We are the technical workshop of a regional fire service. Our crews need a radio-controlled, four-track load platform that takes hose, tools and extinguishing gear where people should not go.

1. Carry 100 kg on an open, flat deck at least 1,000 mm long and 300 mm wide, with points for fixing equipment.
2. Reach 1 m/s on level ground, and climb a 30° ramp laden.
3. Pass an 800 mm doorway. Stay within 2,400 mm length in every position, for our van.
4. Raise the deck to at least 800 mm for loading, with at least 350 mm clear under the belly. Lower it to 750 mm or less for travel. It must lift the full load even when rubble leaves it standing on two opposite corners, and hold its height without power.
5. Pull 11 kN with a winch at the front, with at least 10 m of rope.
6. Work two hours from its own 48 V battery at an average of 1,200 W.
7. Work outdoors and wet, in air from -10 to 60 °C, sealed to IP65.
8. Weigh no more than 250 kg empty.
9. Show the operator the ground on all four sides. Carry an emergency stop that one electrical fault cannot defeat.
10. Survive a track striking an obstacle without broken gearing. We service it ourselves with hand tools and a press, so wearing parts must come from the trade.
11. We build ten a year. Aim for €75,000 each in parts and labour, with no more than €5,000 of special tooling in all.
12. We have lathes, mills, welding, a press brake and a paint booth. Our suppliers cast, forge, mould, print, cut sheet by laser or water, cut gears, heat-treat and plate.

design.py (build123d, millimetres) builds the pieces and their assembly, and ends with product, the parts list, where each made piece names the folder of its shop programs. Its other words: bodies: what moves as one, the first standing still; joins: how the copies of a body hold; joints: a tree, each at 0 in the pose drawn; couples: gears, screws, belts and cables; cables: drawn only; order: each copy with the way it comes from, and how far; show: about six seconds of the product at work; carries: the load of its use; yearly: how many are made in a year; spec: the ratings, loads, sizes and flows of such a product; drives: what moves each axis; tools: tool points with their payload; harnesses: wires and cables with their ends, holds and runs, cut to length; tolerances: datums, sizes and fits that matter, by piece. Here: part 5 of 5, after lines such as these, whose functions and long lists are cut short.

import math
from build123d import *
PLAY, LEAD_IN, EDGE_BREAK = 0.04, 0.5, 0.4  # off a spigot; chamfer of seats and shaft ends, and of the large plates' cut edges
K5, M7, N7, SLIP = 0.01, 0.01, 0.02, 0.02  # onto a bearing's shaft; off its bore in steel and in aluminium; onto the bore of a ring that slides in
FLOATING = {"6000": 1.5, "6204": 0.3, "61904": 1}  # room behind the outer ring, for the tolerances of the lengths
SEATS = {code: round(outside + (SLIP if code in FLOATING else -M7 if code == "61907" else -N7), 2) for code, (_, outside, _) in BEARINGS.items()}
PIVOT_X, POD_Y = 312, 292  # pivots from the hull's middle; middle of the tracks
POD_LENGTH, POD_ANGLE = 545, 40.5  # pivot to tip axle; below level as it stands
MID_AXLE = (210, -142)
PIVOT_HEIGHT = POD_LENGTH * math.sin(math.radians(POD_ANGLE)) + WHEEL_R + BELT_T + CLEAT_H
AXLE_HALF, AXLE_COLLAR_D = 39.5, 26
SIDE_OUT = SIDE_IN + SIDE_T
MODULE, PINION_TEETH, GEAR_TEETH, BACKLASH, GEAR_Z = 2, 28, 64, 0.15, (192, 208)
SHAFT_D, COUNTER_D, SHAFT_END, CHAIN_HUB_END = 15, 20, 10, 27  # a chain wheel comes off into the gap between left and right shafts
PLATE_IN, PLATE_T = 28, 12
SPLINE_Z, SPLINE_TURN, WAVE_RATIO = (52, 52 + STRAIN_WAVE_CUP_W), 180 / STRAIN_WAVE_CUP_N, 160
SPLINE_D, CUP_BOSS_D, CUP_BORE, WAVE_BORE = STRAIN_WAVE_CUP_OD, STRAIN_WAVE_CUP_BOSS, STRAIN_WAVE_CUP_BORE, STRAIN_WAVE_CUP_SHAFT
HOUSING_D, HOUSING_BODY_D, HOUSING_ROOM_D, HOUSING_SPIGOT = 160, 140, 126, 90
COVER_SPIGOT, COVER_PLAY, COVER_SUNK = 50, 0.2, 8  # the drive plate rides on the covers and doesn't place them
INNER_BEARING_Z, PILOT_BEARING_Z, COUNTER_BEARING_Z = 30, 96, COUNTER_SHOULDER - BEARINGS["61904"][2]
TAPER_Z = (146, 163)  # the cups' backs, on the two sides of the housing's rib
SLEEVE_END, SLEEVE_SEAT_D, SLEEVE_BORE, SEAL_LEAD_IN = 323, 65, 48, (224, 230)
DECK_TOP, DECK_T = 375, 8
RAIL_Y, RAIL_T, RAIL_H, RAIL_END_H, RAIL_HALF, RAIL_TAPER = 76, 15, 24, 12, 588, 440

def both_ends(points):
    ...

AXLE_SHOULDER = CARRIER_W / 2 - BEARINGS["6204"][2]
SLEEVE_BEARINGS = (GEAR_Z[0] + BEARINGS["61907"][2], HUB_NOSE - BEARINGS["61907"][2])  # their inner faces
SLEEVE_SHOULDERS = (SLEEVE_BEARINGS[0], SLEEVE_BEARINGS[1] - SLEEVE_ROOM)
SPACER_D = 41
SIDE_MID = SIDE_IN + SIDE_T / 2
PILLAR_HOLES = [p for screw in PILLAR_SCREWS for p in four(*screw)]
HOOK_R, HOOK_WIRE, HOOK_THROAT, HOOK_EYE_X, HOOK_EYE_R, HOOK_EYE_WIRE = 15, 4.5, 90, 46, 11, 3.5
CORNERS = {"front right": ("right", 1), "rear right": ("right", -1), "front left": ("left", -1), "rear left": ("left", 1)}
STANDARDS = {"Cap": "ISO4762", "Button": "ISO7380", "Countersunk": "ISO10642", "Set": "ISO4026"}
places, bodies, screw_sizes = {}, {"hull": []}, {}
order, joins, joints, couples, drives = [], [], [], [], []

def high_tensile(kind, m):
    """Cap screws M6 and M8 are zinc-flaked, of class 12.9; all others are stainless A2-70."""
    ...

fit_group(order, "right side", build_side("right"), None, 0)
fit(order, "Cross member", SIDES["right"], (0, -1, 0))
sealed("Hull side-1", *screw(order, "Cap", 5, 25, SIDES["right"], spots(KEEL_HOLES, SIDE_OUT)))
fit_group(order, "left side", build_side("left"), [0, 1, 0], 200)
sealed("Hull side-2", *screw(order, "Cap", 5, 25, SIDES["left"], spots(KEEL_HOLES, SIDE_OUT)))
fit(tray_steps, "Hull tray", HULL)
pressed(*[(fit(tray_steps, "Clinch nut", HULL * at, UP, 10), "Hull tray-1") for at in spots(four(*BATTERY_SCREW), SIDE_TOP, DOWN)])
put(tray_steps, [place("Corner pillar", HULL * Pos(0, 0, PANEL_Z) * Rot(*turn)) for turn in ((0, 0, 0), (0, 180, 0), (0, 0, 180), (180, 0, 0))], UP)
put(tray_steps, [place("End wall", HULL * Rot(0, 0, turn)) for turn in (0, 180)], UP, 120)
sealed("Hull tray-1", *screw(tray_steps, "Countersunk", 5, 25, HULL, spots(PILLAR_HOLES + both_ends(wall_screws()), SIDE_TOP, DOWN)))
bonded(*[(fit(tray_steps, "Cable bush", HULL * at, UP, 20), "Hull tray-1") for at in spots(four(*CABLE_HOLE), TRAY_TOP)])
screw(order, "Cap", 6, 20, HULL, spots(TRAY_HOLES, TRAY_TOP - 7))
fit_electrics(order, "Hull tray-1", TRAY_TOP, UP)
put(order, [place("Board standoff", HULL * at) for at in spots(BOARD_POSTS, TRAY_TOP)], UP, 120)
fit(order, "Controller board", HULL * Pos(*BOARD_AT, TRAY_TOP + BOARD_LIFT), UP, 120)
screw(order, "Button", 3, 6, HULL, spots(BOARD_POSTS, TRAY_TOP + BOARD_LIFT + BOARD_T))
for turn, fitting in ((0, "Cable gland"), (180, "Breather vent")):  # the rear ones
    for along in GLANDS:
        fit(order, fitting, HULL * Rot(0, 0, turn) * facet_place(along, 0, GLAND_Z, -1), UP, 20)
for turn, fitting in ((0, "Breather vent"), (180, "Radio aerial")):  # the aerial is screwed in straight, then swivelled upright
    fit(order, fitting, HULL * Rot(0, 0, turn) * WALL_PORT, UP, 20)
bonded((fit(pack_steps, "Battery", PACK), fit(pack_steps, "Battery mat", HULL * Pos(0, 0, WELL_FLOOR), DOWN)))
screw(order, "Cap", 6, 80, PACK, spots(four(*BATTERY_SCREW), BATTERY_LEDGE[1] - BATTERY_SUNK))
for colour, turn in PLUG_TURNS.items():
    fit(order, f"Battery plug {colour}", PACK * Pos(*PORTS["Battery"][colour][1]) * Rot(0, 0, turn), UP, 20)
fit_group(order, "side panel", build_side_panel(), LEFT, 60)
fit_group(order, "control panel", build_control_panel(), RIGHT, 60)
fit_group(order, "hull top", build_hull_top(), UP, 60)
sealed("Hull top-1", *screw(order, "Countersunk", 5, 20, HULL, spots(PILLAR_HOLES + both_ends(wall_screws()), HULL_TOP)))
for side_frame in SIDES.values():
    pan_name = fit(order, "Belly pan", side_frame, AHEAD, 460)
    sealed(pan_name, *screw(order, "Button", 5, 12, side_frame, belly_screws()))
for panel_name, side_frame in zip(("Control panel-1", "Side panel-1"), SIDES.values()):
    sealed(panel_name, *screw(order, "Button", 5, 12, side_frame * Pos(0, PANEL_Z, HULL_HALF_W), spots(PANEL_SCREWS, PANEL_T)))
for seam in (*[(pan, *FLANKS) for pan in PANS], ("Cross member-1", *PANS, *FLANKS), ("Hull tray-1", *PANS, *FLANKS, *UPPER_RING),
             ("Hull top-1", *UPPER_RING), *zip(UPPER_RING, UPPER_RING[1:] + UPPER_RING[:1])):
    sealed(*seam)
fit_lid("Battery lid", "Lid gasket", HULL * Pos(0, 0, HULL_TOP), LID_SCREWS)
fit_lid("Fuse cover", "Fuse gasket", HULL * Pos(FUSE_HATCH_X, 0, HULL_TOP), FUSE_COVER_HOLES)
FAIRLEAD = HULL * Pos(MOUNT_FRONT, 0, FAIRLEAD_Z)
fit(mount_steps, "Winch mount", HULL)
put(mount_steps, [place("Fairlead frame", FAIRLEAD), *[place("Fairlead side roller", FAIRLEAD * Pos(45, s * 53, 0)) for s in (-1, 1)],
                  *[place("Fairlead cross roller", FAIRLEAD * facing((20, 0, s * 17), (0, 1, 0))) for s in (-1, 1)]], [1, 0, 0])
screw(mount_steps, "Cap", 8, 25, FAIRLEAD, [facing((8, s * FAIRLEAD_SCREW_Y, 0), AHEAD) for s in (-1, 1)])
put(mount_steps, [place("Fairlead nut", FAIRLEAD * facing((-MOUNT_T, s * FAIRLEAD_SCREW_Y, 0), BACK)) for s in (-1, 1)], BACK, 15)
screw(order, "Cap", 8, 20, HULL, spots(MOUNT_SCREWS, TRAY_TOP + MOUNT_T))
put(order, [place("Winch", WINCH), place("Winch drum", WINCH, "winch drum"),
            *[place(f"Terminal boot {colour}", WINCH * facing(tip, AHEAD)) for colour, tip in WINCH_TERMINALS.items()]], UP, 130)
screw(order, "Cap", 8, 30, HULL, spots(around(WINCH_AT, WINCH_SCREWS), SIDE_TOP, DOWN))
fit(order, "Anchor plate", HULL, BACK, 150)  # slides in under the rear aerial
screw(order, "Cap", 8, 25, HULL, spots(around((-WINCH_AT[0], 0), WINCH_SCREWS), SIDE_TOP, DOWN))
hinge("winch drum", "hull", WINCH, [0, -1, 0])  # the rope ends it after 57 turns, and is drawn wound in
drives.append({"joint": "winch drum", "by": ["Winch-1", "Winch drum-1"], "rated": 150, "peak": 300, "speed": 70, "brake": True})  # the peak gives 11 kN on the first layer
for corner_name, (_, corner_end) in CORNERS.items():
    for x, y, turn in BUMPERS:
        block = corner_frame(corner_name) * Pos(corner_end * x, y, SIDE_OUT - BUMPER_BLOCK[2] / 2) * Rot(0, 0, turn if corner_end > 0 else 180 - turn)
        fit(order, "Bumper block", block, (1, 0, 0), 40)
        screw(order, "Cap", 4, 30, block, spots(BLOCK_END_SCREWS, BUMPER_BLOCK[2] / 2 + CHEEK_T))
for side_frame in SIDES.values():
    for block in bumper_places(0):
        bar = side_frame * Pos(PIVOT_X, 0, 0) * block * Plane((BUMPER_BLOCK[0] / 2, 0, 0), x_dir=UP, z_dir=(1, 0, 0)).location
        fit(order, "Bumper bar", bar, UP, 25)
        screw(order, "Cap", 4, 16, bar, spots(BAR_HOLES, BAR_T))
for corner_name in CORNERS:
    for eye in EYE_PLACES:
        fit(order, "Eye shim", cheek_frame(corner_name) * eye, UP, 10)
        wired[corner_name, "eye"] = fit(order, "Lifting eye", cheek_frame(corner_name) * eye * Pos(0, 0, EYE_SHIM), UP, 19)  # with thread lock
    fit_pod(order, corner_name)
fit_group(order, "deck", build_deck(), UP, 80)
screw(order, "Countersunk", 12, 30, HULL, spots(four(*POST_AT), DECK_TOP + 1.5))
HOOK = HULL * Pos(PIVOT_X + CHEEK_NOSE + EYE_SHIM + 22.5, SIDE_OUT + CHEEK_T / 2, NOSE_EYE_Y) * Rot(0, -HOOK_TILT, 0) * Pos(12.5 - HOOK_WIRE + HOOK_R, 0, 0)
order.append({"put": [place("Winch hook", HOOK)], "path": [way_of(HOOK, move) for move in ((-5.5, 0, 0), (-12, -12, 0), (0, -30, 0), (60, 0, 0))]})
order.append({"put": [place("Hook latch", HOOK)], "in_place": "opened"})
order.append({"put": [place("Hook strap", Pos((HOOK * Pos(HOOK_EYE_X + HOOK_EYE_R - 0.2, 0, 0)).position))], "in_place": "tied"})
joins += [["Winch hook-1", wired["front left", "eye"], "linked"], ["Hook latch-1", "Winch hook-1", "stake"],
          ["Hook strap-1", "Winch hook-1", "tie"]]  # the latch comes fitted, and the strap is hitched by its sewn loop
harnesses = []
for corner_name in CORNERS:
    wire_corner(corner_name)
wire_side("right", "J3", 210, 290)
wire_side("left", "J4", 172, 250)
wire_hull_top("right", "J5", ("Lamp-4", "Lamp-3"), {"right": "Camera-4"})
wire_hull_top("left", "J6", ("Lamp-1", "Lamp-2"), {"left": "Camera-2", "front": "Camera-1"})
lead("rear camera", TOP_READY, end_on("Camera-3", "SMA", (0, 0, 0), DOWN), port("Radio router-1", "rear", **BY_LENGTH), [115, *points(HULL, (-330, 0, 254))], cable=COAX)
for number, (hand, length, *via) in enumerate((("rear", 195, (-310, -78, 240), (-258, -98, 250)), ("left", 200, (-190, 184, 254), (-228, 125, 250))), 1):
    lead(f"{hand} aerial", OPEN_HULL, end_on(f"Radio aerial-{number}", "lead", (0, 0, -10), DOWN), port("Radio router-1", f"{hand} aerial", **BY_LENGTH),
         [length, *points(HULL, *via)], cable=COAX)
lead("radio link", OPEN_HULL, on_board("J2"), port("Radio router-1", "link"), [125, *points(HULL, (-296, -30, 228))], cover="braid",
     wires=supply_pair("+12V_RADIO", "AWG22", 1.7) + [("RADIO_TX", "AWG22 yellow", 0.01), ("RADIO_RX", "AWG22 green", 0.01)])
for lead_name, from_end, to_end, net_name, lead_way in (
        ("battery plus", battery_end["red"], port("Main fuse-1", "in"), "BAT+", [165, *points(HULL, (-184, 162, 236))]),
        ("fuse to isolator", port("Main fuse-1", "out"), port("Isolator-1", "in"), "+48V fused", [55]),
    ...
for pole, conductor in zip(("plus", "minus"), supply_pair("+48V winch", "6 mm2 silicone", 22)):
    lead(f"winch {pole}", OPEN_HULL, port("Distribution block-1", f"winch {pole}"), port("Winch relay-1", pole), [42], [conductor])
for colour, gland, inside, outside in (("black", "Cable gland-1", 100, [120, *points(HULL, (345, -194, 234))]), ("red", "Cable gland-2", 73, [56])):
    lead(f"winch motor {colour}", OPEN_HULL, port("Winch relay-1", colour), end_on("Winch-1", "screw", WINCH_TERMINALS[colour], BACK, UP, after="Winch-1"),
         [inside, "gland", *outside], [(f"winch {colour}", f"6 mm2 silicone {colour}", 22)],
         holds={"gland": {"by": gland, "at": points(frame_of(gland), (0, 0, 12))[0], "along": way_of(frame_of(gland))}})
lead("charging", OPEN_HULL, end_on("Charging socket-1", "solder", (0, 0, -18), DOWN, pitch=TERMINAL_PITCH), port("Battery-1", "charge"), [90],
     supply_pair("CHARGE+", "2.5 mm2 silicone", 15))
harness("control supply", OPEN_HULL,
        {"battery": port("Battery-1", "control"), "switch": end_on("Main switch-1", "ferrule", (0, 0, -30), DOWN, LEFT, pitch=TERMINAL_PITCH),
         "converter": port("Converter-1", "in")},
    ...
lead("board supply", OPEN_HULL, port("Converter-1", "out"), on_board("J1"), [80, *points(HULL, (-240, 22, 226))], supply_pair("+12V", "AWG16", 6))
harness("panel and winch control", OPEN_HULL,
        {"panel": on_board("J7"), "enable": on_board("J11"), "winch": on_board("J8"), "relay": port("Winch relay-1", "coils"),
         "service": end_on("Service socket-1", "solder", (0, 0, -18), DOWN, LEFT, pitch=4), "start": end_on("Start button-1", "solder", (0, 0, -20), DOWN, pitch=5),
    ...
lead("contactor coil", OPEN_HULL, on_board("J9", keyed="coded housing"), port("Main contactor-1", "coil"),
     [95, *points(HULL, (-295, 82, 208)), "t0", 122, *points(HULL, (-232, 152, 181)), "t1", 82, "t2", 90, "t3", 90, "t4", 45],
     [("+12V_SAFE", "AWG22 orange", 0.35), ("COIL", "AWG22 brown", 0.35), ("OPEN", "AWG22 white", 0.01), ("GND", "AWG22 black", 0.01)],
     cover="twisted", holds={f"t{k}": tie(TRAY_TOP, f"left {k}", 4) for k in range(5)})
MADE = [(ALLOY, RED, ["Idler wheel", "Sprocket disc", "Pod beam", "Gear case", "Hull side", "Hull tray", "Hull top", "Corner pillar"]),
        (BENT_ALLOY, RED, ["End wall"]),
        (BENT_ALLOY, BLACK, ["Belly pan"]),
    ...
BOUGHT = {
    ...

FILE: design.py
    **{name: {"bought": f"{STANDARDS[kind]} M{m}x{length}", "finish": "zinc steel" if high_tensile(kind, m) else "stainless steel"}
       for name, (kind, m, length) in screw_sizes.items()},
}


def round_fit(d, z, band, at=(0, 0), **more):
    """A round seat along z."""
    return {"at": [at[0] - d / 2, at[1], z], "size": band, "ra": 0.8, **more}


def shoulder(r, z, within, at=(0, 0)):
    return {"at": [at[0] - r, at[1], z], "place": within}


def held(*features):
    return {"general": "ISO 2768-mK", "features": list(features)}


def idler_fits(at):
    rib = AXLE_SHOULDER - FLOATING["6204"]
    return held(*[feature for s in (-1, 1) for feature in (round_fit(SEATS["6204"], s * (rib + 7), "JS7", at), shoulder(SEATS["6204"] / 2 - 1.5, s * rib, 0.05, at))])


TOLERANCES = {
    "Pivot shaft": held(round_fit(40 + K5, TAPER_Z[0] - 9, "js6"), round_fit(40 - SLIP, TAPER_Z[1] + 9, "js6"), round_fit(35, POD_Y, "h6")),
    "Clutch cone": held(round_fit(SEATS["6000"], PILOT_BEARING_Z + 4, "JS7")),
    "Input shaft": held(round_fit(SHAFT_D + K5, INNER_BEARING_Z + 4, "js7"), round_fit(10 + K5, PILOT_BEARING_Z + 4, "js7")),
    "Countershaft": held(round_fit(COUNTER_D + K5, COUNTER_BEARING_Z + 4, "js7"), round_fit(COUNTER_D + K5, SIDE_OUT + 4, "js7")),
    "Pivot housing": held(round_fit(SEATS["32008"], TAPER_Z[0] - 5, "JS7"), round_fit(SEATS["32008"], TAPER_Z[1] + 5, "JS7"), round_fit(SPLINE_D, SPLINE_Z[1] - 2, "H7")),
    "Reducer cover": held(round_fit(SEATS["6002"], INNER_BEARING_Z + 4, "JS7")),
    "Hull side": held(*[round_fit(HOUSING_SPIGOT, SIDE_MID, "H7", at, position=0.08) for at in both_ends([(PIVOT_X, 0)])]),
    "Drive plate": held(*[round_fit(COVER_SPIGOT, PLATE_IN + 6, "H8", at, position=0.08) for at in both_ends([(PIVOT_X, 0)])]),
    "Gear sleeve": held(round_fit(SLEEVE_SEAT_D - PLAY, POD_Y, "js7"), round_fit(SEATS["61907"], GEAR_Z[0] + 5, "JS7"), round_fit(SEATS["61907"], SLEEVE_END - 5, "JS7"),
                        *[shoulder(SEATS["61907"] / 2 - 1.5, z, 0.05) for z in SLEEVE_SHOULDERS]),
    "Bearing spacer": held(*[shoulder(SPACER_D / 2 - 1.5, z, 0.05) for z in SLEEVE_BEARINGS]),
    "Sprocket core": held(round_fit(SLEEVE_SEAT_D, 0, "H7")),
    "Inner arm": held(round_fit(SEATS["61814"], 5, "JS7")),
    "Idler axle": held(*[feature for s in (-1, 1) for feature in (round_fit(20 + K5, s * (AXLE_SHOULDER + 7), "js7"), shoulder(AXLE_COLLAR_D / 2 - 1.5, s * AXLE_SHOULDER, 0.05))]),
    "Tip head": idler_fits((POD_LENGTH, 0)),
    "Wheel leg": idler_fits(MID_AXLE),
    "together": [["Pivot housing", "Hull side"]]}
PODS, TRACKS = [f"{c} pod" for c in CORNERS], [f"{c} track" for c in CORNERS]

product = {
    "name": "Four-track firefighting robot platform",
    "yearly": 10,
    "pieces": {**{name: {"folder": name.lower().replace(" ", "_"), "material": material, "finish": finish}
                  for material, finish, names in MADE for name in names}, **BOUGHT},
    "bodies": bodies,
    "joins": joins,
    "joints": joints,
    "couples": couples,
    "drives": drives,
    "tools": [{"on": "Deck-1", "at": [0, RAIL_Y, PIVOT_HEIGHT + DECK_TOP], "payload_kg": 100}],
    "carries": [{"on": ["Deck-1"], "newtons": 1000}],
    # Rails
    #   +48V, 122 A with all drives at their ratings and 208 A for seconds: battery, its plugs, 150 A fuse, isolator, contactor, distribution block.
    #     From there a 40 A fuse feeds each driver (25 A, peak 47), and a 30 A fuse the winch relay.
    #   +48V control, 2 A: the battery's fused outlet, main switch, converter.
    #   +12V, 6 A: converter to the controller board. Self-resetting fuses there feed lamps (6 A), radio and cameras (3 A), coils (2 A),
    #     logic, second stop channel and service socket (0.5 A each). The first two are of the 125 C grade, to hold in the hot hull.
    # Loads and inputs
    #   Track motor (18 A, peak 36) and pivot motor (7 A, peak 10.5): a channel each of the corner's driver, by "phases";
    #     their encoders, thermistors and brakes by "feedback"; the pod's absolute encoder, which lies behind the slip clutch, by "pod angle".
    #   Drivers: CAN and ENABLE from J3 and J4, by "bus feed" and "link"; the front drivers end the bus.
    #   Winch motor (22 A): reversing relay, by "winch motor"; its coils from J8. Lamps: J5 and J6. Cameras and aerials: radio router, on J2.
    #   Stop button: its first contact (J7) is in series with the coils of contactor (J9) and winch relay. Its second (J11, in a cable of its own)
    #     feeds ENABLE, without which the drivers give no torque and the brakes close. The controller reads both, and the contactor's
    #     mirror contact (J9), and starts only when all three agree.
    #   Start button and service socket: J7.
    "cables": [{"d": 5, "finish": "zinc steel", "through": [  # the winch rope, from the drum through the fairlead to the hook
        ["hull", list((FAIRLEAD * Pos(-28, 10, 0)).position), [1, 0, 0]], ["hull", list((FAIRLEAD * Pos(58, 26, 0)).position), [1, 1, 0]],
        ["hull", list((FAIRLEAD * Pos(58, 100, -44)).position), [-0.5, 1, -1]],
        ["hull", list((HOOK * Pos(HOOK_EYE_X, -HOOK_EYE_R, 0)).position), [-0.7, 0.8, -1]]]}],
    "harnesses": harnesses,
    "order": order,
    "tolerances": TOLERANCES,
    "show": [{"move": dict.fromkeys(TRACKS, 360), "seconds": 1.5, "steady": True},
             {"move": dict.fromkeys(PODS, 22), "seconds": 1.5},
             {"move": dict.fromkeys(PODS, 95), "seconds": 2},
             {"move": {**dict.fromkeys(PODS, 0), "winch drum": 180}, "seconds": 2}],
    # At 60 C the hull reaches about 75 C. The pack (20 kJ/K, 2 W/K through its mat and the air) then warms from 25 C to 56 C in one run.
    "spec": {"grams": 250000, "volts": 48, "watts": 1200, "run_hours": 2, "ip": 65, "use": "vehicle, outdoor, wet", "celsius": [-10, 60],
             "loads": [{"joint": PODS[0], "newton_metres": 1080}, {"on": "Winch-1", "newtons": 11000, "way": [1, 0, 0]}]},
}
